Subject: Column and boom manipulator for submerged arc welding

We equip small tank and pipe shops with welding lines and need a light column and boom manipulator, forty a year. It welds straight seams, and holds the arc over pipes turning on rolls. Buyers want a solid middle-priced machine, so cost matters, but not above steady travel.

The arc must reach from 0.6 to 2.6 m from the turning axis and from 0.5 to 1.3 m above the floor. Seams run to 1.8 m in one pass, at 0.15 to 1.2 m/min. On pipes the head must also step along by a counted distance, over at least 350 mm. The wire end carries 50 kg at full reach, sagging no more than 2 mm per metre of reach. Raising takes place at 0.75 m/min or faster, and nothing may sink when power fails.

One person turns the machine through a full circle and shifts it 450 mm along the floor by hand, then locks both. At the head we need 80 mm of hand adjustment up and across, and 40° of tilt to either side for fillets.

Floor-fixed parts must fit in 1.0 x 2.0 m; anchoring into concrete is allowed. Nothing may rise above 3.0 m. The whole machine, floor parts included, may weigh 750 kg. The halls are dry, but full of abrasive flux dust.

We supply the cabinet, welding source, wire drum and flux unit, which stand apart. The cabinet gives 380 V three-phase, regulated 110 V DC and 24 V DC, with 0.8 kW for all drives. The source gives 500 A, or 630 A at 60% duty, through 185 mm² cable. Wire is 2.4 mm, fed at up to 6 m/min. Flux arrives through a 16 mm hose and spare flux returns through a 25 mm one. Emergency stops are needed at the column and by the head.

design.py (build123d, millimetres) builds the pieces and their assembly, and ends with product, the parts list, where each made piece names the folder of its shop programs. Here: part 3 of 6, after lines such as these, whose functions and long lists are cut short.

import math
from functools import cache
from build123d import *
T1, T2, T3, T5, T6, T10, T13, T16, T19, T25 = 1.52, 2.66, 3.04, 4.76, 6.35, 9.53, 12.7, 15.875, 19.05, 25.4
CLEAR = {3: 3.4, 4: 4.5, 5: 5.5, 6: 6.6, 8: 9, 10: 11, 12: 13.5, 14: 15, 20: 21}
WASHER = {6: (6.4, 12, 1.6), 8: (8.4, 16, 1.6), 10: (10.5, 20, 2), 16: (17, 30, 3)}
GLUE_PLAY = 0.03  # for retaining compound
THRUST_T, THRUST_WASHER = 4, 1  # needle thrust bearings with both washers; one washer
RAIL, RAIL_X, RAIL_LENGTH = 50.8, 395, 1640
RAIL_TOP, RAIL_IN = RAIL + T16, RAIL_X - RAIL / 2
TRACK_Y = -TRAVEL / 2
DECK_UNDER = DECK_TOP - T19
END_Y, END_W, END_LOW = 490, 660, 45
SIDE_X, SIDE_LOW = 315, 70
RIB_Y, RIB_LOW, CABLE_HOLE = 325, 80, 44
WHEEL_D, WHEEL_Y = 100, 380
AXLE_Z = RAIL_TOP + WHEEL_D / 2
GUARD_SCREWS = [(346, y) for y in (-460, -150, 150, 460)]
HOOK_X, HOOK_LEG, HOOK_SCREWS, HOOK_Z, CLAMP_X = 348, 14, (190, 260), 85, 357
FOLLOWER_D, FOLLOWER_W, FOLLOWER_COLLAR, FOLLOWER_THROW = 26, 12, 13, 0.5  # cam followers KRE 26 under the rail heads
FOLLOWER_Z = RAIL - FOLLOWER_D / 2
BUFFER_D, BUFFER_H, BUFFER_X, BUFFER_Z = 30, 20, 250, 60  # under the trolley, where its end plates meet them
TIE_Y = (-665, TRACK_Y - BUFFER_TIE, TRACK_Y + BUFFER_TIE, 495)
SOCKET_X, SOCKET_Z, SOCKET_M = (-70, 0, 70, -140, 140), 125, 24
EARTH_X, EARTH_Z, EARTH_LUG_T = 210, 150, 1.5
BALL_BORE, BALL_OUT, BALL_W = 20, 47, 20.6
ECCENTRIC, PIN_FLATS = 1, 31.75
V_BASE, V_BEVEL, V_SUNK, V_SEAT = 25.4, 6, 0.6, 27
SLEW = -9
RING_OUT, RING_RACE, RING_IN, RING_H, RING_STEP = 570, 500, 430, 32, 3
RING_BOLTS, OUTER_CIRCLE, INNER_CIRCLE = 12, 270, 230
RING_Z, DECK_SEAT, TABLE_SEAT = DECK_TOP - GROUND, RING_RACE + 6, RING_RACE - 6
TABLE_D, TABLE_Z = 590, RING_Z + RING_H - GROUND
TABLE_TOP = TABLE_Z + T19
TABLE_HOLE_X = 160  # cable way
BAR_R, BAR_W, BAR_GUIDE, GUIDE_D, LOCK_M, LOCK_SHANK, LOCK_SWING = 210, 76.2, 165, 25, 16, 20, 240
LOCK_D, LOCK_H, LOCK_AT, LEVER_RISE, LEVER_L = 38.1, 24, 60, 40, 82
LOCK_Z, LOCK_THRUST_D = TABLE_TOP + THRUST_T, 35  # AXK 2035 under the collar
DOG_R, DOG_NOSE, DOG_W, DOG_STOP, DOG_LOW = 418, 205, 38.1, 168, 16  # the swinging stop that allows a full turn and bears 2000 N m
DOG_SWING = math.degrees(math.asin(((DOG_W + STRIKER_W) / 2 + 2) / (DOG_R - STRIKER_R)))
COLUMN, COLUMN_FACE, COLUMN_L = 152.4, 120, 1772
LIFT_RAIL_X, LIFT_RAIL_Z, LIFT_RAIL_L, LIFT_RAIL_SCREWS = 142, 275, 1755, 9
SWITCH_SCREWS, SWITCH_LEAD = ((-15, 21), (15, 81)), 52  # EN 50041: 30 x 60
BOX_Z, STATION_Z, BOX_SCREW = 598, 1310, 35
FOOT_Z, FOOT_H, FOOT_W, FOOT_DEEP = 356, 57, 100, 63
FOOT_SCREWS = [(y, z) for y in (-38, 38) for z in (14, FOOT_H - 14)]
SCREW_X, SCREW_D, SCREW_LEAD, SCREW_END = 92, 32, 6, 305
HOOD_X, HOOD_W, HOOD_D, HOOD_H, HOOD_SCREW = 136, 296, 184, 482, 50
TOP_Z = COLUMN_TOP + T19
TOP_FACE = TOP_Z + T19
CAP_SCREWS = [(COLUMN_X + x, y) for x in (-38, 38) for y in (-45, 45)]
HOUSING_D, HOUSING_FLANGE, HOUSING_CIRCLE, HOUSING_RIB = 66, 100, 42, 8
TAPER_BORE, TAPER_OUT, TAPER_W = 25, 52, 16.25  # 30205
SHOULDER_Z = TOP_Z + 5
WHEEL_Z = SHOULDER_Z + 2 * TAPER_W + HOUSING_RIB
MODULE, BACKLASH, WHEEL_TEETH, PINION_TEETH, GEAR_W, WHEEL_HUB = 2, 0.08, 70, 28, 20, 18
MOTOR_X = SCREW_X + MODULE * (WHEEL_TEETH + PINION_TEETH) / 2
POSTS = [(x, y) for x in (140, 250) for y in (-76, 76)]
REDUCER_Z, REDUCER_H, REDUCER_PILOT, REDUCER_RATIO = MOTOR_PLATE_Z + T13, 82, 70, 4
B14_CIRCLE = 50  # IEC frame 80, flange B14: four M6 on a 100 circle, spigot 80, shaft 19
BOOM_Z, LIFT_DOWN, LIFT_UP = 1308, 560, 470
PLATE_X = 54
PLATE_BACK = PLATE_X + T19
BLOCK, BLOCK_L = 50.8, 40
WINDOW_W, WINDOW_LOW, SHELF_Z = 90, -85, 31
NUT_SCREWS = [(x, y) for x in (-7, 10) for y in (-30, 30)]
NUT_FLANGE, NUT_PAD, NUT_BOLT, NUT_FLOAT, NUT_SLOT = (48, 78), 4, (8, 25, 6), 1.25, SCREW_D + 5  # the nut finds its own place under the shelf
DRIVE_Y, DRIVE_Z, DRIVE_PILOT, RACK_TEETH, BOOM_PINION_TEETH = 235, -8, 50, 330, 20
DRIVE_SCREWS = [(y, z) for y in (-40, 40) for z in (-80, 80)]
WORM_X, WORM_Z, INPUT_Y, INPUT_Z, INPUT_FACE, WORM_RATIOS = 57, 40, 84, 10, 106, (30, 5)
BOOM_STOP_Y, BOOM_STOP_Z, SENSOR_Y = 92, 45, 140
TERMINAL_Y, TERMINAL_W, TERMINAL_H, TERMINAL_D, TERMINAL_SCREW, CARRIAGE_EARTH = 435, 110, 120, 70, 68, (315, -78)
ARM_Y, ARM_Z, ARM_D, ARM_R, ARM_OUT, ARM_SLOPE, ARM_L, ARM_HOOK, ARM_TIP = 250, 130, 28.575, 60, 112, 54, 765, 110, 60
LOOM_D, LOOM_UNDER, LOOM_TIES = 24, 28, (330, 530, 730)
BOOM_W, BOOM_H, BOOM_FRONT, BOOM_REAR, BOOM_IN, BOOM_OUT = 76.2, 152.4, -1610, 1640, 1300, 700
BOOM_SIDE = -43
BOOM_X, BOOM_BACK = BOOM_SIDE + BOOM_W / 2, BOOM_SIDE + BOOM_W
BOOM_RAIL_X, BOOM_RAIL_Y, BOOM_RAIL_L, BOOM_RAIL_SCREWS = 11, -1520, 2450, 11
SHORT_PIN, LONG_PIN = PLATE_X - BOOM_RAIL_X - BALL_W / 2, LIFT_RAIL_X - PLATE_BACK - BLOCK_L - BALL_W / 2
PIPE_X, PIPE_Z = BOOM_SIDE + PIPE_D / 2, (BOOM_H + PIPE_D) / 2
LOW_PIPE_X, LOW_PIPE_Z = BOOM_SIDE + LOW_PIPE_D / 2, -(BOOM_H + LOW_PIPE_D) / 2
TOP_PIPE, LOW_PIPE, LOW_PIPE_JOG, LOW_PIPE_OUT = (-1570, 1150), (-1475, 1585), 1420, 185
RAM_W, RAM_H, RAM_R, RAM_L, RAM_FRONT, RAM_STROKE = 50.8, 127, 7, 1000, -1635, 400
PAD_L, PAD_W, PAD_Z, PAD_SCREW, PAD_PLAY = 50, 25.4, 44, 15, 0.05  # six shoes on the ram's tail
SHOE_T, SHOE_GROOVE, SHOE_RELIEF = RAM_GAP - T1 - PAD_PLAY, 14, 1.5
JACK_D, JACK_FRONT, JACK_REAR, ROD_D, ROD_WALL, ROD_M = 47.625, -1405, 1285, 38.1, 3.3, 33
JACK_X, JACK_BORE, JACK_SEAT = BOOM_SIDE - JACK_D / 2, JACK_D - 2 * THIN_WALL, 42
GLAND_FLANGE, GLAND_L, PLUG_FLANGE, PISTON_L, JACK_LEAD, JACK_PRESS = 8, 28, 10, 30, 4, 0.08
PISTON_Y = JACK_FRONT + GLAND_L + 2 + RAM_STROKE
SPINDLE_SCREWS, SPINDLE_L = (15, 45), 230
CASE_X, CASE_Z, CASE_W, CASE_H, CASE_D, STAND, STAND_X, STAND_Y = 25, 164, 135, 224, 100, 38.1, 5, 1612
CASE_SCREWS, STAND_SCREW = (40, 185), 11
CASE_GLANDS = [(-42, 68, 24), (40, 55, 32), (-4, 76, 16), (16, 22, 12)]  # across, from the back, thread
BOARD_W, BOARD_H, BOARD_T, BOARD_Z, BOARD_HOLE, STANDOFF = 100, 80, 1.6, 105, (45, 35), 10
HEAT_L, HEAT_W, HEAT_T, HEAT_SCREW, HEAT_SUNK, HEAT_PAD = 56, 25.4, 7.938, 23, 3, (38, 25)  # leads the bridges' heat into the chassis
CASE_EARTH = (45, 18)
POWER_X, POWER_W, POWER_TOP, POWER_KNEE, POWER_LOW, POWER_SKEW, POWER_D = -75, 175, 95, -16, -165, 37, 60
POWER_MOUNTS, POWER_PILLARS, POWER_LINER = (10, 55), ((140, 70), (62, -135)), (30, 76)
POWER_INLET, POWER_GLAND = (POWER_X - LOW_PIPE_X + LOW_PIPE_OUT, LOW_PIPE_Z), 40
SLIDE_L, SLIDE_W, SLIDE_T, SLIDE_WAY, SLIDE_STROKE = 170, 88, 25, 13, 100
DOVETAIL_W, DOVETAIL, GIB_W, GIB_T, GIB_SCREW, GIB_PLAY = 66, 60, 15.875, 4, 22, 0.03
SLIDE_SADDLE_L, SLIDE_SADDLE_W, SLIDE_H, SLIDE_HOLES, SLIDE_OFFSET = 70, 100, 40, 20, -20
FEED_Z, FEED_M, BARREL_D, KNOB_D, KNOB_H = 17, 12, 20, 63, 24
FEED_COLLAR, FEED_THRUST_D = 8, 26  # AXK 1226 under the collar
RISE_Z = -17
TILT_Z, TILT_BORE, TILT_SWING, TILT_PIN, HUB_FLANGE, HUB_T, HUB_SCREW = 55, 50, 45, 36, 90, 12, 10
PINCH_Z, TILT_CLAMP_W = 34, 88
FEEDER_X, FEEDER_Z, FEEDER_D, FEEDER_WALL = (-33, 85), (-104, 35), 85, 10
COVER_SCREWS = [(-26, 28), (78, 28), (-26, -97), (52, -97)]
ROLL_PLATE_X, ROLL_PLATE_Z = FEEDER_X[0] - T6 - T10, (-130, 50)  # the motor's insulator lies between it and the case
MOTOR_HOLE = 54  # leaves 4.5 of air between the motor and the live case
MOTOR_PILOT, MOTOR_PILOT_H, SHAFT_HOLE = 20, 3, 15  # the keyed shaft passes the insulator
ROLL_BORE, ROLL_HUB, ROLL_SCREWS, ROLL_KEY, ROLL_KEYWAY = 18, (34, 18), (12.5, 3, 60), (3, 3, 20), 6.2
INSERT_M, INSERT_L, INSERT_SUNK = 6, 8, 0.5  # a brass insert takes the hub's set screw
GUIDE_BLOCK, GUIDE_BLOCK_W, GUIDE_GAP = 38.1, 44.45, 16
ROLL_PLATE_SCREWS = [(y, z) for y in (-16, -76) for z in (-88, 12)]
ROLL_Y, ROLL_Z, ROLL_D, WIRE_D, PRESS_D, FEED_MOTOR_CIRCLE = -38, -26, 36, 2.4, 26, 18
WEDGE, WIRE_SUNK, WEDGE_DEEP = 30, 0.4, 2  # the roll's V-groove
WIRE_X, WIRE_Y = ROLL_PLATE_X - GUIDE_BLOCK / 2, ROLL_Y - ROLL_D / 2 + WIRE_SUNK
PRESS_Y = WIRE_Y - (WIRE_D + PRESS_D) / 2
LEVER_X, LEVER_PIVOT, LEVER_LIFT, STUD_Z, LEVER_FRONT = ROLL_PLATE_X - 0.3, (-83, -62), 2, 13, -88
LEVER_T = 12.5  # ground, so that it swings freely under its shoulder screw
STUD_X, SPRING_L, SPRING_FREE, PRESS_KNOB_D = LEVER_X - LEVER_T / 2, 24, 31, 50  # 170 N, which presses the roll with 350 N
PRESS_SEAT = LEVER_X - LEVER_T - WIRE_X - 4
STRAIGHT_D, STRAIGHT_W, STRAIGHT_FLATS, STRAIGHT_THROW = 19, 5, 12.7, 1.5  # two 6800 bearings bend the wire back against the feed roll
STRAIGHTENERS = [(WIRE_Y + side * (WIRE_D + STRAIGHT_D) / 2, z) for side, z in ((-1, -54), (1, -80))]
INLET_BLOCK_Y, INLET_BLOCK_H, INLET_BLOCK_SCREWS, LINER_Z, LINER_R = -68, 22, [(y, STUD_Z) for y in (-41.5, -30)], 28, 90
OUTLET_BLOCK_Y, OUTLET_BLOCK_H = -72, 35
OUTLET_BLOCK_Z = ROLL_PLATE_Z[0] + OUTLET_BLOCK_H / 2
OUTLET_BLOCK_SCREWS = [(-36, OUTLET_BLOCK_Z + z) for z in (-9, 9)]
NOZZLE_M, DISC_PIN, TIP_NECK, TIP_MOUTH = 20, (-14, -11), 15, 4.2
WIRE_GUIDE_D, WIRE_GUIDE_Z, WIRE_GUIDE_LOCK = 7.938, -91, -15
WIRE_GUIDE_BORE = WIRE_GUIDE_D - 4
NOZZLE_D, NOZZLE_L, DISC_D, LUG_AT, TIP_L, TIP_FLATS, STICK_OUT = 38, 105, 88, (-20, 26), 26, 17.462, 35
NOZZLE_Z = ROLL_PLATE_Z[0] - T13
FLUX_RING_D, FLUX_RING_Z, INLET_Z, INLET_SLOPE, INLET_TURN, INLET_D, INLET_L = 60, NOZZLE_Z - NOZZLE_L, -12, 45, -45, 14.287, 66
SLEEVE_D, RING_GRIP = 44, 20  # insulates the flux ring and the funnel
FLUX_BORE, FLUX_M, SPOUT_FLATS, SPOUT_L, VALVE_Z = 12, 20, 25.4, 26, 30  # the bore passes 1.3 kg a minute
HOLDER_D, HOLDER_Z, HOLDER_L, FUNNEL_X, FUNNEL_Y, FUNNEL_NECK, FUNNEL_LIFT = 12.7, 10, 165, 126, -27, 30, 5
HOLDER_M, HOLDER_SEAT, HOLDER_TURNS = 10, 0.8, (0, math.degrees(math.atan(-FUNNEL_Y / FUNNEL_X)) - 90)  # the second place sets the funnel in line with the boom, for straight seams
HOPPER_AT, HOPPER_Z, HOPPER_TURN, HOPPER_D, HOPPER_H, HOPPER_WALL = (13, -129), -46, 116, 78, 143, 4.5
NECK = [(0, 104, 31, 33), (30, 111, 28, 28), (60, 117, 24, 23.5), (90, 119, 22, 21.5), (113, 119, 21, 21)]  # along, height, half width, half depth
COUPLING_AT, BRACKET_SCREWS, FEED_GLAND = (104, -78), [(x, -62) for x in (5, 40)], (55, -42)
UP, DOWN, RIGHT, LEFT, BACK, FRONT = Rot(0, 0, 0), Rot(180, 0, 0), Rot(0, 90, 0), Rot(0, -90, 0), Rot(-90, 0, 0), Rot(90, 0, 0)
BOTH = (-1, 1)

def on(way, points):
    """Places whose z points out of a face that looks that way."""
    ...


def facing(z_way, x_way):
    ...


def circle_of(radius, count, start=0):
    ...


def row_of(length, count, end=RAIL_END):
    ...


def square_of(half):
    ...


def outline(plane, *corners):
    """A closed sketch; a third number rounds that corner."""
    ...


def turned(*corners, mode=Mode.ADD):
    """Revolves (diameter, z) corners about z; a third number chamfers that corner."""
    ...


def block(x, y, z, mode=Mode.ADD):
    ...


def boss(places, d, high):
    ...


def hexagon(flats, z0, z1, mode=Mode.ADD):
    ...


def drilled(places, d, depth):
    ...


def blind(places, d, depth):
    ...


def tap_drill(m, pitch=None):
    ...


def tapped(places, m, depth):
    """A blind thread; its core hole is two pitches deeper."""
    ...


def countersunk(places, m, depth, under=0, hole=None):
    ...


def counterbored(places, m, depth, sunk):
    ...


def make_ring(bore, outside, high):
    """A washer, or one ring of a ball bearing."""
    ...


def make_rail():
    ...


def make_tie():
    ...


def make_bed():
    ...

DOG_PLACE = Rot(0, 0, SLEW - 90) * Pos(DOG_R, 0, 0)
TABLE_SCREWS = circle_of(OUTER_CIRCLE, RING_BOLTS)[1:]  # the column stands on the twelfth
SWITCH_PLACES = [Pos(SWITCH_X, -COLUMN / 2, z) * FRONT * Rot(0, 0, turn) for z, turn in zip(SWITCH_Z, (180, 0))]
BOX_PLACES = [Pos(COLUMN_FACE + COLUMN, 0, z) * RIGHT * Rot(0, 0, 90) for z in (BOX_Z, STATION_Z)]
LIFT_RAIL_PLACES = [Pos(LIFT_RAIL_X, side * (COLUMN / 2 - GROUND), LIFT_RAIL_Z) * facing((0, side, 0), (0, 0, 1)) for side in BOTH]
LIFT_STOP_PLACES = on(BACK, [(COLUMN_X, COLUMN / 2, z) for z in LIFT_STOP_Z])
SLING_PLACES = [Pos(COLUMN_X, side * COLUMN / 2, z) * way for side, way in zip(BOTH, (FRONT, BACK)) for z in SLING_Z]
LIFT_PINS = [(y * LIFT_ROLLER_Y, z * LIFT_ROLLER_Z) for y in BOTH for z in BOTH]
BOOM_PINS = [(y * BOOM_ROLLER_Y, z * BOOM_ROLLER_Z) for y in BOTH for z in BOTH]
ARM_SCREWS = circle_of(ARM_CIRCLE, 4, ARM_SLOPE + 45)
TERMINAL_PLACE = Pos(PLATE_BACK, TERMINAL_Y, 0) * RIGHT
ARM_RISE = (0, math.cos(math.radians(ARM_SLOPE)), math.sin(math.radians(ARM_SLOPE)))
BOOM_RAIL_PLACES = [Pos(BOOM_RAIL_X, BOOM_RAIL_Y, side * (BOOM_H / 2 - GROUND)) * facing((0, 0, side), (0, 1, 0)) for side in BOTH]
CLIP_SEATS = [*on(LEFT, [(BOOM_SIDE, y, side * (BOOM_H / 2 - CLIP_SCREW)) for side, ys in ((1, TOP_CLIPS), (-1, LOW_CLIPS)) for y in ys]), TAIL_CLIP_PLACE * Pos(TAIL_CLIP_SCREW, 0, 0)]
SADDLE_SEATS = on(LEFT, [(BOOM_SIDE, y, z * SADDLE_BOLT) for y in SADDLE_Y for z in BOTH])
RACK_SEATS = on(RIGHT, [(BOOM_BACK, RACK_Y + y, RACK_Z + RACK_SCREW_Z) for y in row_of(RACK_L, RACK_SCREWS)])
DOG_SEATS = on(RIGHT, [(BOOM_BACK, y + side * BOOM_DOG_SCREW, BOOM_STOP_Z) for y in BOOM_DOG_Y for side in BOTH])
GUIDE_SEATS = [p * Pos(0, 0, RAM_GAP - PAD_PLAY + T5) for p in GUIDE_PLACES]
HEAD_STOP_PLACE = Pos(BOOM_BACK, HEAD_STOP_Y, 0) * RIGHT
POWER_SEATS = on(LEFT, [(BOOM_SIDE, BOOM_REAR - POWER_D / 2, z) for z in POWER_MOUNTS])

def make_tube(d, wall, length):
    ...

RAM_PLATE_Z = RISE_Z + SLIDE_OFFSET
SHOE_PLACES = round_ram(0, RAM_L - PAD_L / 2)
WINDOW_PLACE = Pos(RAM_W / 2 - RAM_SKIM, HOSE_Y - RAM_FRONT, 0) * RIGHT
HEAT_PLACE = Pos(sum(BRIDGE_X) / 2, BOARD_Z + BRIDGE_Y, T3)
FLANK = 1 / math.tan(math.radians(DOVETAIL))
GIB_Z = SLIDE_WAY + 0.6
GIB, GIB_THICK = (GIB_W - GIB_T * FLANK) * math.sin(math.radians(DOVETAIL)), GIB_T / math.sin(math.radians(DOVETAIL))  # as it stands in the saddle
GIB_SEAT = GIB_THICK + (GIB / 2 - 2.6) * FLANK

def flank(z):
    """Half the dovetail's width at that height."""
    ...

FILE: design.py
@cache
def make_slide_base():
    half = [(SLIDE_W / 2, 0), (SLIDE_W / 2, SLIDE_WAY), (flank(SLIDE_WAY), SLIDE_WAY), (flank(SLIDE_T - 1), SLIDE_T - 1), (flank(SLIDE_T - 1), SLIDE_T)]
    with BuildPart() as base:
        extrude(outline(Plane.YZ, *half, *[(-y, z) for y, z in half[::-1]]), SLIDE_L / 2, both=True)
        with BuildSketch(Plane.XY.offset(6)):
            SlotOverall(SLIDE_STROKE + BARREL_D, BARREL_D + 1)
        extrude(amount=SLIDE_T, mode=Mode.SUBTRACT)
        counterbored(on(UP, [(SLIDE_OFFSET + x, y, SLIDE_T) for x, y in square_of(SLIDE_HOLES)]), 6, SLIDE_T, 6.5)
        drilled([Pos(SLIDE_L / 2, 0, FEED_Z) * RIGHT], FEED_M, SLIDE_L / 2)
        drilled([Pos(-SLIDE_L / 2, 0, FEED_Z) * LEFT], 8.4, SLIDE_L / 2)
    return base.part


@cache
def make_slide_saddle():
    low, roof, w = SLIDE_WAY + GIB_PLAY, SLIDE_T + 0.5, SLIDE_SADDLE_W / 2
    side = lambda extra: [(flank(low + 1) + extra, low), (flank(low + 1) + extra, low + 1), (flank(roof) + extra, roof)]
    with BuildPart() as saddle:
        extrude(outline(Plane.YZ, (-w, SLIDE_H), (-w, low), *[(-y, z) for y, z in side(GIB_PLAY)], *side(GIB_THICK + 0.4)[::-1], (w, low), (w, SLIDE_H)), SLIDE_SADDLE_L / 2, both=True)
        drilled([Pos(0, 0, SLIDE_H)], BARREL_D, SLIDE_H - roof)
        drilled(on(UP, [(x, y, SLIDE_H) for x, y in square_of(SLIDE_HOLES)]), 6, SLIDE_H - roof)
        drilled(on(BACK, [(x * GIB_SCREW, w, GIB_Z + GIB / 2) for x in BOTH]), 5, w - flank(low))
    return saddle.part


@cache
def make_gib():
    with BuildPart() as gib:
        extrude(outline(Plane.YZ, (0, 0), (GIB_T * FLANK, -GIB_T), (GIB_W, -GIB_T), (GIB_W - GIB_T * FLANK, 0)), SLIDE_SADDLE_L / 2, both=True)
        blind([Rot(-DOVETAIL, 0, 0) * Pos(x * GIB_SCREW, GIB_SEAT + 4, GIB / 2) * BACK for x in BOTH], 5, 4)
    return gib.part


@cache
def make_barrel_nut():
    with BuildPart() as nut:
        turned((0, 7), (BARREL_D - 0.1, 7, 0.6), (BARREL_D - 0.1, SLIDE_T), (BARREL_D - GLUE_PLAY, SLIDE_T), (BARREL_D - GLUE_PLAY, SLIDE_H - 0.5, 0.3), (0, SLIDE_H - 0.5))
        drilled([Pos(BARREL_D, 0, FEED_Z) * RIGHT], FEED_M, 2 * BARREL_D)
    return nut.part


@cache
def make_feed_screw():
    """z = 0 is the base's end, on which the collar's thrust bearing lies."""
    step, seat = -SLIDE_L / 2 - (SLIDE_STROKE + BARREL_D) / 2 + 1.5, THRUST_T + FEED_COLLAR
    with BuildPart() as screw:
        turned((0, -SLIDE_L - 14), (8, -SLIDE_L - 14, 0.8), (8, 3 - SLIDE_L), (7.95, 3 - SLIDE_L), (7.95, step), (FEED_M, step, 1.2), (FEED_M, -22), (FEED_M - 0.05, -22), (FEED_M - 0.05, THRUST_T),
               (24, THRUST_T, 0.3), (24, seat, 0.5), (9.98, seat), (9.98, seat + 18, 0.6), (0, seat + 18))
    return screw.part


@cache
def make_knob():
    with BuildPart() as knob:
        turned((10, 0, 0.5), (28, 0, 0.5), (28, 10), (KNOB_D, 10, 1), (KNOB_D, KNOB_H, 1.5), (10, KNOB_H))
        drilled([Pos(14, 0, 5) * RIGHT], 5, 14)
    return knob.part


def tilt_clamp_outline():
    w, top = TILT_CLAMP_W / 2, TILT_Z + 45
    return outline(Plane.XY, (-w, -35, 5), (w, -35, 5), (w, top - 28, 8), (w - 18, top - 22, 7), (w - 18, top, 4), (18 - w, top, 4), (18 - w, top - 22, 7), (-w, top - 28, 8))


def make_tilt_clamp():
    """Its origin is the middle of the saddle; the slit closes on the hub."""
    w, top = TILT_CLAMP_W / 2, TILT_Z + 45
    with BuildPart() as clamp:
        extrude(tilt_clamp_outline(), T25)
        drilled([Pos(0, TILT_Z, T25)], TILT_BORE, T25)
        block((-2.5, 2.5), (TILT_Z, top), (0, T25), Mode.SUBTRACT)
        counterbored(on(UP, [(x, y, T25) for x, y in square_of(SLIDE_HOLES)]), 6, T25, T25 - 18.5)
        drilled([Pos(0, TILT_Z - TILT_PIN, T25)], 8, T25)
        drilled([Pos(-w, TILT_Z + PINCH_Z, T25 / 2) * LEFT], CLEAR[8], w)
        drilled([Pos(w, TILT_Z + PINCH_Z, T25 / 2) * RIGHT], 8, w)
        drilled([Pos(w, TILT_Z, T25 / 2) * RIGHT], 6, w)
    return clamp.part


def make_tilt_hub():
    """Insulates the feeder, so that welding current crosses no slide or bearing; z = 0 lies on the clamp."""
    d, groove, half = TILT_BORE - 0.06, -T25 / 2, TILT_SWING - math.degrees(0.5 / TILT_PIN)
    with BuildPart() as hub:
        turned((0, -24), (d, -24, 1), (d, groove - 3.25), (44, groove - 3.25), (44, groove + 3.25), (d, groove + 3.25), (d, 0), (HUB_FLANGE, 0, 0.5), (HUB_FLANGE, HUB_T, 0.5), (0, HUB_T))
        with BuildSketch():
            SlotArc(CenterArc((0, 0), TILT_PIN, -90 - half, 2 * half, mode=Mode.PRIVATE), 9)
        extrude(amount=HUB_T, mode=Mode.SUBTRACT)
        bolts = on(DOWN, [(x, y, -24) for x, y in square_of(HUB_SCREW)])
        drilled(bolts, CLEAR[6], 24 + HUB_T)
        drilled(bolts, WASHER[6][1] + 0.5, 20 + WASHER[6][2])
    return hub.part


# Wire feeder and nozzle


def feeder_corners(inset, r):
    (x0, x1), (z0, z1) = [(a + inset, b - inset) for a, b in (FEEDER_X, FEEDER_Z)]
    cut = 0.6 * inset
    return [(x0, z0, r), (x1 - 24 + cut, z0, r + 3), (x1, z0 + 50 - cut, r + 3), (x1, z1, r), (x0, z1, r)]


def make_feeder_case():
    with BuildPart() as case:
        extrude(outline(Plane.XZ, *feeder_corners(0, 5)), FEEDER_D)
        extrude(outline(Plane.XZ.offset(FEEDER_WALL), *feeder_corners(FEEDER_WALL, 14)), FEEDER_D, mode=Mode.SUBTRACT)
        drilled([Pos(FEEDER_X[0], ROLL_Y, ROLL_Z) * LEFT], MOTOR_HOLE, FEEDER_WALL)
        drilled(on(BACK, [(x, 0, z) for x, z in square_of(HUB_SCREW)]), 6, FEEDER_WALL)
        tapped(on(FRONT, [(x, -FEEDER_D, z) for x, z in COVER_SCREWS]), 4, 9)
        drilled(on(LEFT, [(FEEDER_X[0], y, z) for y, z in ROLL_PLATE_SCREWS]), 5, 2 * FEEDER_WALL)
        drilled(on(DOWN, [(x, y, FEEDER_Z[0]) for x, y in BRACKET_SCREWS]), 6, FEEDER_WALL)
        drilled([Pos(*FEED_GLAND, FEEDER_Z[1])], 16, FEEDER_WALL)  # for the motor's cable gland
    return case.part


def make_feeder_cover():
    with BuildPart() as cover:
        extrude(outline(Plane.XZ, *feeder_corners(0, 5)), T3)
        drilled(on(BACK, [(x, 0, z) for x, z in COVER_SCREWS]), CLEAR[4], T3)
    return cover.part


GUIDE_BLOCK_SCREWS = OUTLET_BLOCK_SCREWS + INLET_BLOCK_SCREWS
STRAIGHT_SCREWS = [(y, z - STRAIGHT_THROW) for y, z in STRAIGHTENERS]
STRAIGHT_SEAT = (GUIDE_BLOCK - STRAIGHT_W) / 2
FEED_MOTOR_SCREWS = [(ROLL_Y + y, ROLL_Z + z) for y, z in circle_of(FEED_MOTOR_CIRCLE, 4, 45)]


def make_motor_insulator():
    """The feed motor hangs on this plate alone, and touches neither the case nor the roll plate; z = 0 is its outer face, and x points up."""
    low, top = FEEDER_Z[0] + 5, FEEDER_Z[1] - 5
    face = lambda points: on(UP, [(z, y) for y, z in points])
    with BuildPart() as plate:
        extrude(outline(Plane.XY, (low, -FEEDER_D, 5), (top, -FEEDER_D, 5), (top, -4, 5), (low, -4, 5)), -T6)
        drilled(face([(ROLL_Y, ROLL_Z)]), SHAFT_HOLE, T6)
        drilled([Pos(ROLL_Z, ROLL_Y, -T6) * DOWN], MOTOR_PILOT + 0.1, MOTOR_PILOT_H + 0.2)
        countersunk(face(FEED_MOTOR_SCREWS), 4, T6)
        drilled(face(ROLL_PLATE_SCREWS), CLEAR[5], T6)
    return plate.part


def make_roll_plate():
    """x = 0 is its outer face."""
    low, top = ROLL_PLATE_Z
    face = lambda points: on(LEFT, [(0, y, z) for y, z in points])
    with BuildPart() as plate:
        extrude(outline(Plane.YZ, (-72, low, 5), (-26, low, 5), (-4, FEEDER_Z[0], 8), (-4, FEEDER_Z[1], 8), (-26, top, 5), (-72, top, 5), (-92, 25, 8), (-92, -98, 8)), T10)
        drilled(face([(ROLL_Y, ROLL_Z)]), MOTOR_HOLE, T10)
        countersunk(face(ROLL_PLATE_SCREWS), 5, T10)
        drilled(face([*GUIDE_BLOCK_SCREWS, LEVER_PIVOT]), 6, T10)
        drilled(face(STRAIGHT_SCREWS), 4, T10)
    return plate.part


def make_inlet_block():
    """Holds the liner's end and the pressure stud; its origin is on the wire."""
    x, y, h = GUIDE_BLOCK / 2, INLET_BLOCK_Y - WIRE_Y, INLET_BLOCK_H / 2
    with BuildPart() as piece:
        block((-x, x), (y, y + GUIDE_BLOCK_W), (-h, h))
        drilled([Pos(0, 0, h)], 10, 2 * h)
        drilled(on(RIGHT, [(x, screw - WIRE_Y, 0) for screw, _ in INLET_BLOCK_SCREWS]), CLEAR[6], GUIDE_BLOCK)
        drilled([Pos(-x, 0, 0) * LEFT], 5, x)
        tapped([Pos(STUD_X - WIRE_X, y, 0) * FRONT], 6, 15)
    return piece.part


def make_outlet_block():
    """The contact tube screws into it; its origin is on the wire."""
    x, y, h = GUIDE_BLOCK / 2, OUTLET_BLOCK_Y - WIRE_Y, OUTLET_BLOCK_H / 2
    with BuildPart() as piece:
        block((-x, x), (y, y + GUIDE_BLOCK_W), (-h, h))
        drilled([Pos(0, 0, h)], NOZZLE_M, 2 * h)
        drilled(on(RIGHT, [(x, across - WIRE_Y, z - OUTLET_BLOCK_Z) for across, z in OUTLET_BLOCK_SCREWS]), CLEAR[6], GUIDE_BLOCK)
        blind([Pos(*DISC_PIN, -h) * DOWN], 4, 9)
    return piece.part


def make_wire_guide():
    """Lines the contact tube from the straightener to the tip, on which z = 0 stands."""
    bore, top = WIRE_GUIDE_BORE, WIRE_GUIDE_Z - FLUX_RING_Z - TIP_NECK
    with BuildPart() as guide:
        turned((bore, 0), (WIRE_GUIDE_D, 0), (WIRE_GUIDE_D, top), (bore, top, 1.5))
    return guide.part


@cache
def make_straightener_pin():
    """Turned about its screw by the hexagon, it sets the bearing into the wire."""
    top = STRAIGHT_SEAT + STRAIGHT_W + 0.3
    with BuildPart() as pin:
        hexagon(STRAIGHT_FLATS, 0, STRAIGHT_SEAT - 1)
        turned((0, STRAIGHT_SEAT - 1), (12.4, STRAIGHT_SEAT - 1), (12.4, STRAIGHT_SEAT), (10.01, STRAIGHT_SEAT), (10.01, top, 0.3), (0, top))  # m5
        drilled([Pos(-STRAIGHT_THROW, 0, top)], CLEAR[4], top)
    return pin.part


def wedge(depth):
    """Half the width of the feed roll's groove, that far under the rim."""
    half = math.radians(WEDGE / 2)
    return WIRE_D / 2 / math.cos(half) + (WIRE_SUNK - depth) * math.tan(half)


def make_feed_roll():
    """z = 0 is the groove, which wedges the wire."""
    root = ROLL_D - 2 * WEDGE_DEEP
    with BuildPart() as roll:
        turned((ROLL_BORE, -6, 0.4), (ROLL_D, -6, 0.5), (ROLL_D, -wedge(0)), (root, -wedge(WEDGE_DEEP)), (root, wedge(WEDGE_DEEP)), (ROLL_D, wedge(0)), (ROLL_D, 6, 0.5), (ROLL_BORE, 6, 0.4))
        drilled(on(UP, [(x, y, 6) for x, y in circle_of(*ROLL_SCREWS)]), 3, 12)
    return roll.part


def make_roll_hub():
    """Insulates the live roll from the motor's shaft; z = 0 is the roll's groove."""
    (d, top), spigot = ROLL_HUB, ROLL_BORE - 0.04
    with BuildPart() as hub:
        turned((10, -8, 0.4), (spigot, -8, 0.5), (spigot, 6), (d, 6), (d, top, 0.5), (10, top))
        with BuildSketch(Plane.XY.offset(-8)):
            SlotCenterPoint((ROLL_KEYWAY / 2, 0), (ROLL_KEYWAY, 0), ROLL_KEY[0])
        extrude(amount=top + 8, mode=Mode.SUBTRACT)
        drilled(on(UP, [(x, y, top) for x, y in circle_of(*ROLL_SCREWS)]), CLEAR[3], top - 6)
        drilled([Pos(d / 2, 0, (6 + top) / 2) * RIGHT], INSERT_M, d / 2)
    return hub.part


def make_press_lever():
    (y, z), back = LEVER_PIVOT, LEVER_FRONT + 16
    with BuildPart() as lever:
        extrude(outline(Plane.YZ, (y - 9, z - 10, 7), (y + 8, z - 10, 7), (y + 8, ROLL_Z - 20, 6), (PRESS_Y + 10, ROLL_Z - 10, 6), (PRESS_Y + 10, ROLL_Z + 10, 6), (back, ROLL_Z + 22, 6),
                        (back, STUD_Z + 11, 3), (LEVER_FRONT, STUD_Z + 11, 3), (LEVER_FRONT, ROLL_Z, 20)), -LEVER_T)
        drilled([Pos(0, y, z) * RIGHT], 8, LEVER_T)
        drilled([Pos(0, PRESS_Y, ROLL_Z) * RIGHT], 10, LEVER_T)
        drilled([Pos(-LEVER_T / 2, back, STUD_Z) * BACK], 8, 16)
    return lever.part


def make_press_pin():
    """z = 0 is the lever's outer face."""
    d, clip = 10.01, PRESS_SEAT + 8  # m5
    with BuildPart() as pin:
        groove = [(d, clip), (9.6, clip), (9.6, clip + 1.1), (d, clip + 1.1)]  # DIN 471
        turned((0, -12), (10 - GLUE_PLAY, -12, 0.6), (10 - GLUE_PLAY, 0), (14, 0), (14, PRESS_SEAT), (d, PRESS_SEAT), *groove, (d, clip + 2.6, 0.5), (0, clip + 2.6))
    return pin.part


def make_press_knob():
    """z = 0 is the spring's seat."""
    with BuildPart() as knob:
        turned((6, 0), (13, 0), (13, -17), (PRESS_KNOB_D, -17, 1), (PRESS_KNOB_D, -3, 3), (20, -3), (20, 11, 1), (6, 11))
    return knob.part


def make_press_spring():
    return make_ring(8.4, 12.4, SPRING_L)


def make_current_disc():
    with BuildPart() as disc:
        turned((NOZZLE_M + 0.5, 0), (DISC_D, 0, 3), (DISC_D, T13, 1), (NOZZLE_M + 0.5, T13))
        drilled([Pos(*LUG_AT, T13)], 10, T13)
        blind([Pos(*DISC_PIN, T13)], 4.1, 6)  # for the pin that keeps the cable from turning it
    return disc.part


def make_contact_tube():
    """z = 0 is its shoulder."""
    top = T13 + 24
    with BuildPart() as tube:
        turned((8, top), (NOZZLE_M, top, 1.2), (NOZZLE_M, 0), (NOZZLE_D, 0, 1), (NOZZLE_D, -NOZZLE_L, 1), (8, -NOZZLE_L))
        blind([Pos(0, 0, -NOZZLE_L) * DOWN], tap_drill(12), 24)
        drilled([Pos(0, 0, -NOZZLE_L) * DOWN], 12, 18)
        drilled([Pos(NOZZLE_D / 2, 0, WIRE_GUIDE_LOCK) * RIGHT], 5, NOZZLE_D / 2)
        blind([Pos(0, NOZZLE_D / 2, -35) * BACK], 6, 7)  # for a hook spanner
    return tube.part


def make_contact_tip():
    with BuildPart() as tip:
        turned((TIP_MOUTH, TIP_NECK, 1.6), (12, TIP_NECK, 1), (12, 2.65), (9.4, 2.65), (9.4, -12), (17, -12), (9, -TIP_L), (0, -TIP_L), (0, 0), (TIP_MOUTH, 0))
        hexagon(TIP_FLATS, -12, 0)
        drilled([UP], WIRE_D + 0.2, TIP_L)
        blind([UP], TIP_MOUTH, 7)
    return tip.part


def make_nozzle_sleeve():
    """Insulates the flux ring and the funnel from the contact tube, whose lower end is z = 0."""
    bore, top = NOZZLE_D - 0.08, RING_GRIP + 3
    with BuildPart() as sleeve:
        turned((bore, -3), (SLEEVE_D, -3, 0.5), (SLEEVE_D, RING_GRIP), (SLEEVE_D + 6, RING_GRIP), (SLEEVE_D + 6, top, 0.5), (bore, top, 0.6))
    return sleeve.part


INLET_PLACE = Rot(0, 0, INLET_TURN) * Pos(FLUX_RING_D / 2 - 5, 0, INLET_Z) * Rot(0, 90 - INLET_SLOPE, 0)
HOLDER_PLACES = [Rot(0, 0, turn) * Pos(FLUX_RING_D / 2, 0, HOLDER_Z) * RIGHT for turn in HOLDER_TURNS]


def make_flux_ring():
    """Pours the flux round the tip; z = 0 is the contact tube's lower end."""
    with BuildPart() as ring:
        turned((SLEEVE_D + 0.1, RING_GRIP, 0.6), (FLUX_RING_D, RING_GRIP, 2), (FLUX_RING_D, -28, 1), (SLEEVE_D + 0.1, -28))
        drilled([INLET_PLACE * Pos(0, 0, 20)], 14.5, 33)
        drilled([Pos(-FLUX_RING_D / 2, 0, HOLDER_Z) * LEFT], 6, 12)
        drilled([p * Pos(0, 0, 1) for p in HOLDER_PLACES], HOLDER_D + 0.3, HOLDER_SEAT + 1)
        drilled(HOLDER_PLACES, HOLDER_M, 13)
    return ring.part


def make_flux_inlet():
    return make_tube(INLET_D, 1, INLET_L)


def make_holder_rod():
    """Screws into either place on the flux ring, and comes out for fillets."""
    with BuildPart() as rod:
        turned((0, -7.5), (HOLDER_M, -7.5, 0.6), (HOLDER_M, -2), (8.5, -2), (8.5, -HOLDER_SEAT), (HOLDER_D, -HOLDER_SEAT), (HOLDER_D, HOLDER_L, 0.6), (0, HOLDER_L))
        drilled([Pos(0, HOLDER_D, HOLDER_L - 8) * BACK], 5, 2 * HOLDER_D)  # for a tommy bar
    return rod.part


def make_funnel_clamp():
    """Its origin is on the holder rod."""
    with BuildPart() as clamp:
        block((-22.225, 22.225), (FUNNEL_Y - 23, 14), (-T19 / 2, T19 / 2))
        drilled([Pos(22.225, 0, 0) * RIGHT], HOLDER_D + 0.3, 44.45)
        drilled([Pos(0, FUNNEL_Y, T19 / 2)], FUNNEL_NECK, T19)
        drilled([Pos(0, 14, 0) * BACK], 5, 14)
        drilled([Pos(0, FUNNEL_Y - 23, 0) * FRONT], 5, 23)
    return clamp.part


def make_funnel():
    """Sucks up the spare flux; z = 0 is the clamp at the lowest setting, and it slides up by 12."""
    neck = FUNNEL_NECK - 0.1
    with BuildPart() as funnel:
        turned((18, 32), (22, 32, 0.6), (22, 14), (neck, 14, 0.6), (neck, -22), (70, -68), (70, -71), (66, -71), (18, -16))
    return funnel.part

def make_hopper_bracket():
    (hx, hy), (ex, ey) = HOPPER_AT, COUPLING_AT
    with BuildPart() as bracket:
        extrude(outline(Plane.XY, (hx - 22, hy - 19, 14), (hx + 19, hy - 19, 14), (55, ey - 24, 20), (ex + 22, ey - 24, 18), (ex + 22, ey + 28, 18), (hx - 22, ey + 28, 8)), -T6)
        drilled(on(UP, BRACKET_SCREWS), CLEAR[6], T6)
        drilled([Pos(hx, hy)], CLEAR[FLUX_M], T6)
        drilled([Pos(ex, ey)], SOCKET_M, T6)
    return bracket.part


def make_flux_pipe():
    """Draws the valve down on the bracket, whose underside is z = 0."""
    with BuildPart() as pipe:
        turned((0, -SPOUT_L), (INLET_D, -SPOUT_L, 0.4), (INLET_D, 0), (17.6, 0), (17.6, 2.5), (FLUX_M, 2.5), (FLUX_M, T6 + 15, 1), (0, T6 + 15))
        hexagon(SPOUT_FLATS, -8, 0)
        drilled([Pos(0, 0, T6 + 15)], FLUX_BORE, T6 + 15 + SPOUT_L)
    return pipe.part


def hopper_body(wall=0):
    """The pot with its neck, which points along x; with a wall, the room inside."""
    r, top = HOPPER_D / 2 - wall, HOPPER_H - wall
    with BuildPart() as body:
        revolve(outline(Plane.XZ, (0, 2.6 * wall), (16 - wall, 2.6 * wall), (r, 14 + 1.7 * wall, 24 - wall), (r, top, 19 - wall), (0, top)), Axis.Z)
        sections = []
        for x, z, w, h in NECK:
            with BuildSketch(Plane.YZ.offset(min(x, NECK[-1][0] - 2.4 * wall))) as section:
                with Locations((0, z)):
                    Ellipse(w - wall, h - wall - 0.01)
            sections.append(section.sketch.face())
        loft(sections)
    return body.part


HOPPER_PORTS = [(DOWN, FLUX_M, 14), (Pos(0, 0, HOPPER_H + 4), 36, 12), (Pos(NECK[-1][0], 0, NECK[-1][1]) * RIGHT, 24, 14)]  # outlet, filler, supply: place, thread, wall


def make_hopper():
    with BuildPart() as hopper:
        add(hopper_body())
        boss([Pos(0, 0, HOPPER_H - 8)], 47, 12)
        add(hopper_body(HOPPER_WALL), mode=Mode.SUBTRACT)
        for place, thread, wall in HOPPER_PORTS:
            drilled([place], thread, wall)
    return hopper.part


def make_hopper_cap():
    """The air that brings the flux leaves through its filter."""
    with BuildPart() as cap:
        turned((25, -9), (36, -9, 1), (36, -2.5), (33.6, -2.5), (33.6, 0), (44, 0, 0.5), (44, 6, 1.5), (30.2, 6), (30.2, 3), (25, 3))
    return cap.part


if __name__ == "__main__":
    # Frames
    SIDES = [Rot(0, 0, 180), UP]  # left, right
    TURN = Rot(0, 0, SLEW)
    CARRIAGE = TURN * Pos(0, 0, BOOM_Z)
    within = lambda frame, places: [frame * p for p in places]
    raised = lambda places, z: [p * Pos(0, 0, z) for p in places]

    RAILS = [Pos(0, TRACK_Y, 0) * side for side in SIDES]
    BUFFER_BLOCKS = [Pos(x * BUFFER_X, y, BUFFER_Z) * side for y, side in zip(TIE_Y[1:3], SIDES) for x in BOTH]
    BUFFERS = [p * Pos(0, T25 / 2, 0) * BACK for p in BUFFER_BLOCKS]
    HOOKS = [Pos(0, y * (END_Y + T25 / 2), 0) * side for y in BOTH for side in SIDES]
    FOLLOWERS = [hook * Pos(HOOK_X, FOLLOWER_THROW, FOLLOWER_Z) * RIGHT for hook in HOOKS]
    FOLLOWER_WASHERS = [p * Pos(0, 0, -HOOK_LEG) * DOWN for p in FOLLOWERS]
    HOOK_BOLTS = [Pos(side * x, y * (END_Y + T25), HOOK_Z) * way for y, way in zip(BOTH, (FRONT, BACK)) for side in BOTH for x in HOOK_SCREWS]
    PARKING = [hook * Pos(CLAMP_X, 0, RAIL_TOP) for hook in HOOKS[2:]]
    GUARD_BOLTS = on(DOWN, [(side * x, y, DECK_UNDER - T5) for side in BOTH for x, y in GUARD_SCREWS])
    SOCKETS = on(BACK, [(x, END_Y, SOCKET_Z) for x in SOCKET_X])
    EARTH_LUGS = [Pos(-EARTH_X, END_Y - T13, EARTH_Z) * FRONT, Pos(EARTH_X, END_Y, EARTH_Z) * BACK, CARRIAGE * Pos(PLATE_BACK, *CARRIAGE_EARTH) * facing((1, 0, 0), (0, 1, 0))]
    CABLE_BUSHES = [Pos(0, RIB_Y + T13 / 2, SOCKET_Z) * BACK, TURN * Pos(TABLE_HOLE_X, 0, TABLE_Z) * DOWN]
    DOG_PIVOT = DOG_PLACE * Pos(0, 0, DECK_UNDER) * DOWN
    DOG_STOPS = [DOG_PLACE * Rot(0, 0, side * DOG_SWING) * Pos(-DOG_STOP, -side * (DOG_W + T19) / 2, DECK_UNDER) * DOWN for side in BOTH]
    RING_SCREWS = on(UP, [(x, y, RING_Z + RING_H - RING_STEP - 11) for x, y in circle_of(INNER_CIRCLE, RING_BOLTS)])
    TABLE_BOLTS = within(TURN, on(UP, [(x, y, TABLE_TOP) for x, y in TABLE_SCREWS]))
    GUIDE_BOLTS = within(TURN, on(DOWN, [(0, y * BAR_GUIDE, TABLE_Z) for y in BOTH]))
    LOCK = TURN * Pos(0, 0, LOCK_Z) * Rot(0, 0, LOCK_AT)

    # Four wheels, four rollers on the column, four on the boom
    PINS = [Pos(x * SIDE_X, y * WHEEL_Y, AXLE_Z) * facing((x, 0, 0), (0, 1, 0)) for x in BOTH for y in BOTH]
    PINS += [CARRIAGE * Pos(PLATE_BACK + BLOCK_L, y, z) * facing((1, 0, 0), (0, 0, 1)) for y, z in LIFT_PINS]
    PINS += [CARRIAGE * Pos(PLATE_X, y, z) * facing((-1, 0, 0), (0, 1, 0)) for y, z in BOOM_PINS]
    PIN_SIZES = [(SHORT_PIN, T19)] * 4 + [(LONG_PIN, T19 + BLOCK_L)] * 4 + [(SHORT_PIN, T19)] * 4
    HUBS = [pin * Pos(ECCENTRIC, 0, reach + BALL_W / 2) for pin, (reach, _) in zip(PINS, PIN_SIZES)]
    BLOCKS = [CARRIAGE * Pos(PLATE_BACK, y, z) * RIGHT * SIDES[y > 0] for y, z in LIFT_PINS]
    PIN_LOCKS = on(DOWN, [(x * (SIDE_X - T19 / 2), y * WHEEL_Y, AXLE_Z) for x in BOTH for y in BOTH]) + [p * Pos(0, 0, BLOCK_L / 2) * BACK for p in BLOCKS]
    PIN_LOCKS = raised(PIN_LOCKS + [CARRIAGE * Pos(PLATE_X + T19 / 2, y, z) * (UP if z > 0 else DOWN) for y, z in BOOM_PINS], BALL_BORE / 2 + 12)
    PIN_WASHERS = [pin * Pos(0, 0, -grip) * DOWN for pin, (_, grip) in zip(PINS, PIN_SIZES)]

    LIFT_RAIL_BOLTS = [TURN * p * Pos(x, 0, T16 - V_SUNK) for p in LIFT_RAIL_PLACES for x in row_of(LIFT_RAIL_L, LIFT_RAIL_SCREWS)]
    SWITCHES, BOXES, LIFT_STOPS = within(TURN, SWITCH_PLACES), within(TURN, BOX_PLACES), within(TURN, LIFT_STOP_PLACES)
    SWITCH_BOLTS = [p * Pos(x, y, 26) for p in SWITCHES for x, y in SWITCH_SCREWS]
    TERMINALS = CARRIAGE * TERMINAL_PLACE
    HEAD_STOP, SLING_PLUGS = CARRIAGE * HEAD_STOP_PLACE, within(TURN, SLING_PLACES)
    BOX_BOLTS = [p * Pos(x * apart, 0, 4) for p, apart in ((BOXES[0], BOX_SCREW), (BOXES[1], BOX_SCREW), (TERMINALS, TERMINAL_SCREW), (HEAD_STOP, BOX_SCREW)) for x in BOTH]
    SCREW = TURN * Pos(SCREW_X, 0, 0)
    FOOT_BOLTS = within(TURN, on(LEFT, [(COLUMN_FACE - FOOT_DEEP, y, FOOT_Z + z) for y, z in FOOT_SCREWS]))
    FOOT_BEARING = SCREW * Pos(0, 0, FOOT_Z + FOOT_H - 16)
    CAP_BOLTS = within(TURN, on(UP, [(x, y, TOP_FACE) for x, y in CAP_SCREWS]))
    HOUSING_BOLTS = within(SCREW, on(UP, [(x, y, TOP_FACE + 12) for x, y in circle_of(HOUSING_CIRCLE, 4, 45)]))
    TAPERS = [SCREW * Pos(0, 0, SHOULDER_Z + TAPER_W) * DOWN, SCREW * Pos(0, 0, WHEEL_Z - TAPER_W)]
    POST_PLACES = within(TURN, on(UP, [(x, y, TOP_FACE) for x, y in POSTS]))
    REDUCER = TURN * Pos(MOTOR_X, 0, REDUCER_Z)
    LIFT_MOTOR = REDUCER * Pos(0, 0, REDUCER_H)
    LIFT_PINION = TURN * Pos(MOTOR_X, 0, WHEEL_Z + WHEEL_HUB - 1) * Rot(0, 0, 180 / PINION_TEETH)
    REDUCER_BOLTS = within(REDUCER, on(DOWN, [(x, y, -T13) for x, y in circle_of(B14_CIRCLE, 4, 45)]))
    MOTOR_BOLTS = within(LIFT_MOTOR, on(DOWN, [(x, y, -10) for x, y in circle_of(B14_CIRCLE, 4)]))
    HOOD = TURN * Pos(HOOD_X, 0, TOP_Z - 2)
    HOOD_HALVES = [HOOD * side * Pos(0, HOOD_D / 2, 0) * FRONT for side in SIDES]
    HOOD_BOLTS = [HOOD * side * Pos(HOOD_W / 2, y * HOOD_SCREW, 2 + T19 / 2) * RIGHT for side in SIDES for y in BOTH]

    SHELF = CARRIAGE * Pos(SCREW_X, 0, SHELF_Z)
    NUT = SHELF * Pos(0, 0, -NUT_PAD)
    NUT_BOLTS = within(NUT, on(UP, NUT_SCREWS))
    ARM = CARRIAGE * Pos(PLATE_BACK, ARM_Y, ARM_Z)
    ARM_FLANGE = ARM * facing((1, 0, 0), (0, 1, 0))
    ARM_END = ARM * Pos(ARM_OUT, 0, 0) * Rot(ARM_SLOPE, 0, 0) * Pos(0, ARM_R + ARM_L, -ARM_R) * Rot(-ARM_HOOK, 0, 0) * Pos(0, ARM_TIP, ARM_R) * BACK
    TIES = [ARM * Pos(ARM_OUT, 0, 0) * facing(ARM_RISE, (0, ARM_RISE[2], -ARM_RISE[1])) * Pos(0, 0, s) for s in LOOM_TIES]
    ARM_BOLTS = within(ARM_FLANGE, on(UP, [(x, y, T6) for x, y in ARM_SCREWS]))
    BOOM_STOPS = within(CARRIAGE, on(LEFT, [(PLATE_X, y * BOOM_STOP_Y, BOOM_STOP_Z) for y in BOTH]))
    SENSORS = within(CARRIAGE, on(RIGHT, [(PLATE_X, y * SENSOR_Y, BOOM_STOP_Z) for y in BOTH]))
    DRIVE = CARRIAGE * Pos(PLATE_BACK, DRIVE_Y, DRIVE_Z)
    DRIVE_BOLTS = within(DRIVE, on(RIGHT, [(10, y, z) for y, z in DRIVE_SCREWS]))
    BOOM_PINION, WORM, BOOM_MOTOR = DRIVE * RIGHT * Pos(0, 0, -38), DRIVE * Pos(WORM_X, 0, WORM_Z) * BACK, DRIVE * Pos(INPUT_FACE, INPUT_Y, INPUT_Z) * RIGHT
    BOOM_MOTOR_BOLTS = within(BOOM_MOTOR, on(UP, [(0, y, 8) for y in (-44, 44)]))
    PINION_SCREWS = [LIFT_PINION * Pos(0, 18, GEAR_W + 8) * BACK, BOOM_PINION * Pos(0, 17, GEAR_W + 6) * BACK]

    BOOM_RAIL_BOLTS = [CARRIAGE * p * Pos(x, 0, T16 - V_SUNK) for p in BOOM_RAIL_PLACES for x in row_of(BOOM_RAIL_L, BOOM_RAIL_SCREWS)]
    RACK_BOLTS, DOG_BOLTS = raised(within(CARRIAGE, RACK_SEATS), T19), raised(within(CARRIAGE, DOG_SEATS), T19)
    CLIP_BOLTS, SADDLE_BOLTS = raised(within(CARRIAGE, CLIP_SEATS), T1), raised(within(CARRIAGE, SADDLE_SEATS), T2)
    PIPE_ENDS = within(CARRIAGE, [Pos(PIPE_X, TOP_PIPE[0], PIPE_Z) * FRONT, Pos(PIPE_X, TOP_PIPE[1], PIPE_Z) * BACK,
                                  Pos(LOW_PIPE_X, LOW_PIPE[0], LOW_PIPE_Z) * FRONT, Pos(LOW_PIPE_X - LOW_PIPE_OUT, LOW_PIPE[1], LOW_PIPE_Z) * BACK])
    MOUTH_BOLTS = within(CARRIAGE, GUIDE_SEATS)
    jack = lambda y: CARRIAGE * Pos(JACK_X, y, 0) * facing((0, 1, 0), (0, 0, -1))
    SPINDLE = jack(PISTON_Y + PISTON_L)
    SPINDLE_BOLTS = within(SPINDLE, on(RIGHT, [(JACK_D / 2, 0, z) for z in SPINDLE_SCREWS]))
    RAM = CARRIAGE * Pos(BOOM_X, RAM_FRONT, 0)
    SHOES, HOSE_BUSH = within(RAM, SHOE_PLACES), RAM * WINDOW_PLACE
    SHOE_BOLTS = [p * Pos(x * PAD_SCREW, 0, T1 + SHOE_T - SHOE_RELIEF) for p in SHOES for x in BOTH]
    ROD_BOLT = jack(RAM_FRONT - T13) * DOWN

    CASE = CARRIAGE * Pos(CASE_X, BOOM_REAR, CASE_Z) * FRONT
    STAND_BOLTS = within(CARRIAGE, on(UP, [(STAND_X + x, STAND_Y + y, CASE_Z + T3) for x, y in square_of(STAND_SCREW)]))
    CASE_BOLTS = [CASE * Pos(side * CASE_W / 2, y, 20) * way for side, way in zip(BOTH, (LEFT, RIGHT)) for y in CASE_SCREWS]
    GLANDS = [CASE * Pos(x, 0, z) * FRONT for x, z, _ in CASE_GLANDS]
    GLAND_NUTS = [p * Pos(0, 0, -T3) * DOWN for p in GLANDS]
    STANDOFFS = within(CASE, on(UP, [(x * BOARD_HOLE[0], BOARD_Z + y * BOARD_HOLE[1], T3) for x in BOTH for y in BOTH]))
    BOARD_BOLTS = raised(STANDOFFS, STANDOFF + BOARD_T) + [p * Pos(0, 0, -T3) * DOWN for p in STANDOFFS]
    HEAT_BLOCK = CASE * HEAT_PLACE
    HEAT_BOLTS = within(HEAT_BLOCK, on(UP, [(x * HEAT_SCREW, 0, HEAT_T - HEAT_SUNK) for x in BOTH]))
    CASE_LUG = CASE * Pos(*CASE_EARTH, T3) * Rot(0, 0, 90)
    INLET = CARRIAGE * Pos(POWER_X, BOOM_REAR - POWER_D, 0) * facing((0, 1, 0), (-1, 0, 0))
    INLET_SPACERS = within(CARRIAGE, POWER_SEATS)
    INLET_BOLTS = raised(INLET_SPACERS, BOOM_SIDE - POWER_X + T1)
    PILLARS = within(INLET, on(UP, [(x, y, T1) for x, y in POWER_PILLARS]))
    PILLAR_BOLTS = [p * Pos(0, 0, -T1) * DOWN for p in PILLARS] + raised(PILLARS, POWER_D - T1)
    LINER_GUIDES, CURRENT_INLET = [INLET * Pos(*POWER_LINER, 0) * DOWN, INLET * Pos(*POWER_LINER, POWER_D)], INLET * Pos(*POWER_INLET, POWER_D)
    behind = lambda place, t: place * Pos(0, 0, -t) * DOWN

    SLIDES = [RAM * Pos(0, -T13, RISE_Z) * facing((0, -1, 0), (0, 0, 1)), RAM * Pos(-SLIDE_OFFSET, -T13 - SLIDE_H, RAM_PLATE_Z) * FRONT]
    SADDLES = [SLIDES[0] * Pos(SLIDE_OFFSET, 0, 0), SLIDES[1]]
    TILT = SADDLES[1] * Pos(0, 0, SLIDE_H)
    SLIDE_BOLTS = [p * Pos(x, y, 18.5) for p in (*[s * Pos(SLIDE_OFFSET, 0, 0) for s in SLIDES], TILT) for x, y in square_of(SLIDE_HOLES)]
    GIBS = [p * Pos(0, flank(GIB_Z) + GIB_PLAY, GIB_Z) for p in SADDLES]
    GIB_SCREWS = [p * Pos(x * GIB_SCREW, GIB_SEAT + 25, GIB / 2) * BACK for p in GIBS for x in BOTH]
    GIB_NUTS = [p * Pos(x * GIB_SCREW, SLIDE_SADDLE_W / 2, GIB_Z + GIB / 2) * BACK for p in SADDLES for x in BOTH]
    FEEDS = [p * Pos(SLIDE_L / 2, 0, FEED_Z) * RIGHT for p in SLIDES]
    FEED_WASHERS = [behind(p, SLIDE_L + 0.05) for p in FEEDS]
    KNOBS = raised(FEEDS, THRUST_T + FEED_COLLAR)
    KNOB_SCREWS = [p * Pos(-13, 0, 5) * LEFT for p in KNOBS]
    HUB = TILT * Pos(0, TILT_Z, T25)
    PINCH, KEEPER = TILT * Pos(18 - TILT_CLAMP_W / 2, TILT_Z + PINCH_Z, T25 / 2) * LEFT, TILT * Pos(42.5, TILT_Z, T25 / 2) * RIGHT
    HUB_BOLTS = within(HUB, on(DOWN, [(x, y, -4) for x, y in square_of(HUB_SCREW)]))

    FEEDER = HUB * Pos(0, 0, HUB_T) * BACK
    outward = lambda x, points: within(FEEDER, on(LEFT, [(x, y, z) for y, z in points]))
    COVER_BOLTS = within(FEEDER, on(FRONT, [(x, -FEEDER_D - T3, z) for x, z in COVER_SCREWS]))
    PLATE_BOLTS, FEED_MOTOR_BOLTS = outward(ROLL_PLATE_X, ROLL_PLATE_SCREWS), outward(FEEDER_X[0] - T6, FEED_MOTOR_SCREWS)
    BLOCK_BOLTS = outward(ROLL_PLATE_X - GUIDE_BLOCK, GUIDE_BLOCK_SCREWS)
    roll_axis = lambda x: FEEDER * Pos(x, ROLL_Y, ROLL_Z) * facing((-1, 0, 0), (0, 1, 0))
    ROLL_SCREW, ROLL_INSERT = [roll_axis(WIRE_X) * Pos(r, 0, (6 + ROLL_HUB[1]) / 2) * RIGHT for r in (ROLL_KEYWAY + 10, ROLL_HUB[0] / 2 - INSERT_SUNK)]
    ROLL_BOLTS = within(roll_axis(WIRE_X), on(UP, [(x, y, ROLL_HUB[1]) for x, y in circle_of(*ROLL_SCREWS)]))
    STRAIGHT_PINS, STRAIGHT_BOLTS = outward(ROLL_PLATE_X, STRAIGHTENERS), outward(WIRE_X - STRAIGHT_W / 2 - 0.3, STRAIGHT_SCREWS)
    STRAIGHT_ROLLS = raised(STRAIGHT_PINS, STRAIGHT_SEAT)
    (PIVOT,), (PRESS_PIN,), (PRESS_ROLL,) = outward(ROLL_PLATE_X, [LEVER_PIVOT]), outward(LEVER_X - LEVER_T, [(PRESS_Y, ROLL_Z)]), outward(WIRE_X + 4, [(PRESS_Y, ROLL_Z)])
    SPRING = FEEDER * Pos(STUD_X, LEVER_FRONT, STUD_Z) * FRONT
    wire = lambda z: FEEDER * Pos(WIRE_X, WIRE_Y, z)
    GUIDE_LOCKS = [wire(NOZZLE_Z + WIRE_GUIDE_LOCK) * Pos(WIRE_GUIDE_D / 2 + 8, 0, 0) * RIGHT, wire(STUD_Z) * Pos(-12.98, 0, 0) * LEFT]
    LUG = wire(NOZZLE_Z) * Pos(*LUG_AT) * facing((0, 0, -1), (0, 1, 0))
    FLUX_RING = wire(FLUX_RING_Z)
    RING_KNOB, HOLDER = FLUX_RING * Pos(-SLEEVE_D / 2, 0, HOLDER_Z) * LEFT, FLUX_RING * Pos(FLUX_RING_D / 2, 0, HOLDER_Z) * RIGHT
    FUNNEL_CLAMP = FLUX_RING * Pos(FUNNEL_X, 0, HOLDER_Z)
    FUNNEL = FUNNEL_CLAMP * Pos(0, FUNNEL_Y, FUNNEL_LIFT)
    FUNNEL_SCREWS = [FUNNEL_CLAMP * Pos(0, HOLDER_D / 2 + 8, 0) * BACK, FUNNEL_CLAMP * Pos(0, FUNNEL_Y - FUNNEL_NECK / 2 - 8, 0) * FRONT]
    BRACKET = FEEDER * Pos(0, 0, FEEDER_Z[0])
    BRACKET_BOLTS = within(BRACKET, on(DOWN, [(x, y, -T6) for x, y in BRACKET_SCREWS]))
    VALVE, COUPLING, MOTOR_GLAND = BRACKET * Pos(*HOPPER_AT), BRACKET * Pos(*COUPLING_AT), FEEDER * Pos(*FEED_GLAND, FEEDER_Z[1])
    FLUX_PIPE, VALVE_STEM = VALVE * Pos(0, 0, -T6), VALVE * Pos(0, 0, VALVE_Z) * RIGHT
    HOPPER = FEEDER * Pos(*HOPPER_AT, HOPPER_Z) * Rot(0, 0, HOPPER_TURN)
    RETURN = HOPPER * HOPPER_PORTS[2][0]

    assembly = Compound(children=[
        Pos(0, 0, 0) * make_bed(),  # Bed
        *[Pos(0, y, T3) * make_tie() for y in TIE_Y],  # Tie
        *[p * Pos(RAIL_X, 0, RAIL / 2) * make_rail() for p in RAILS],  # Rail
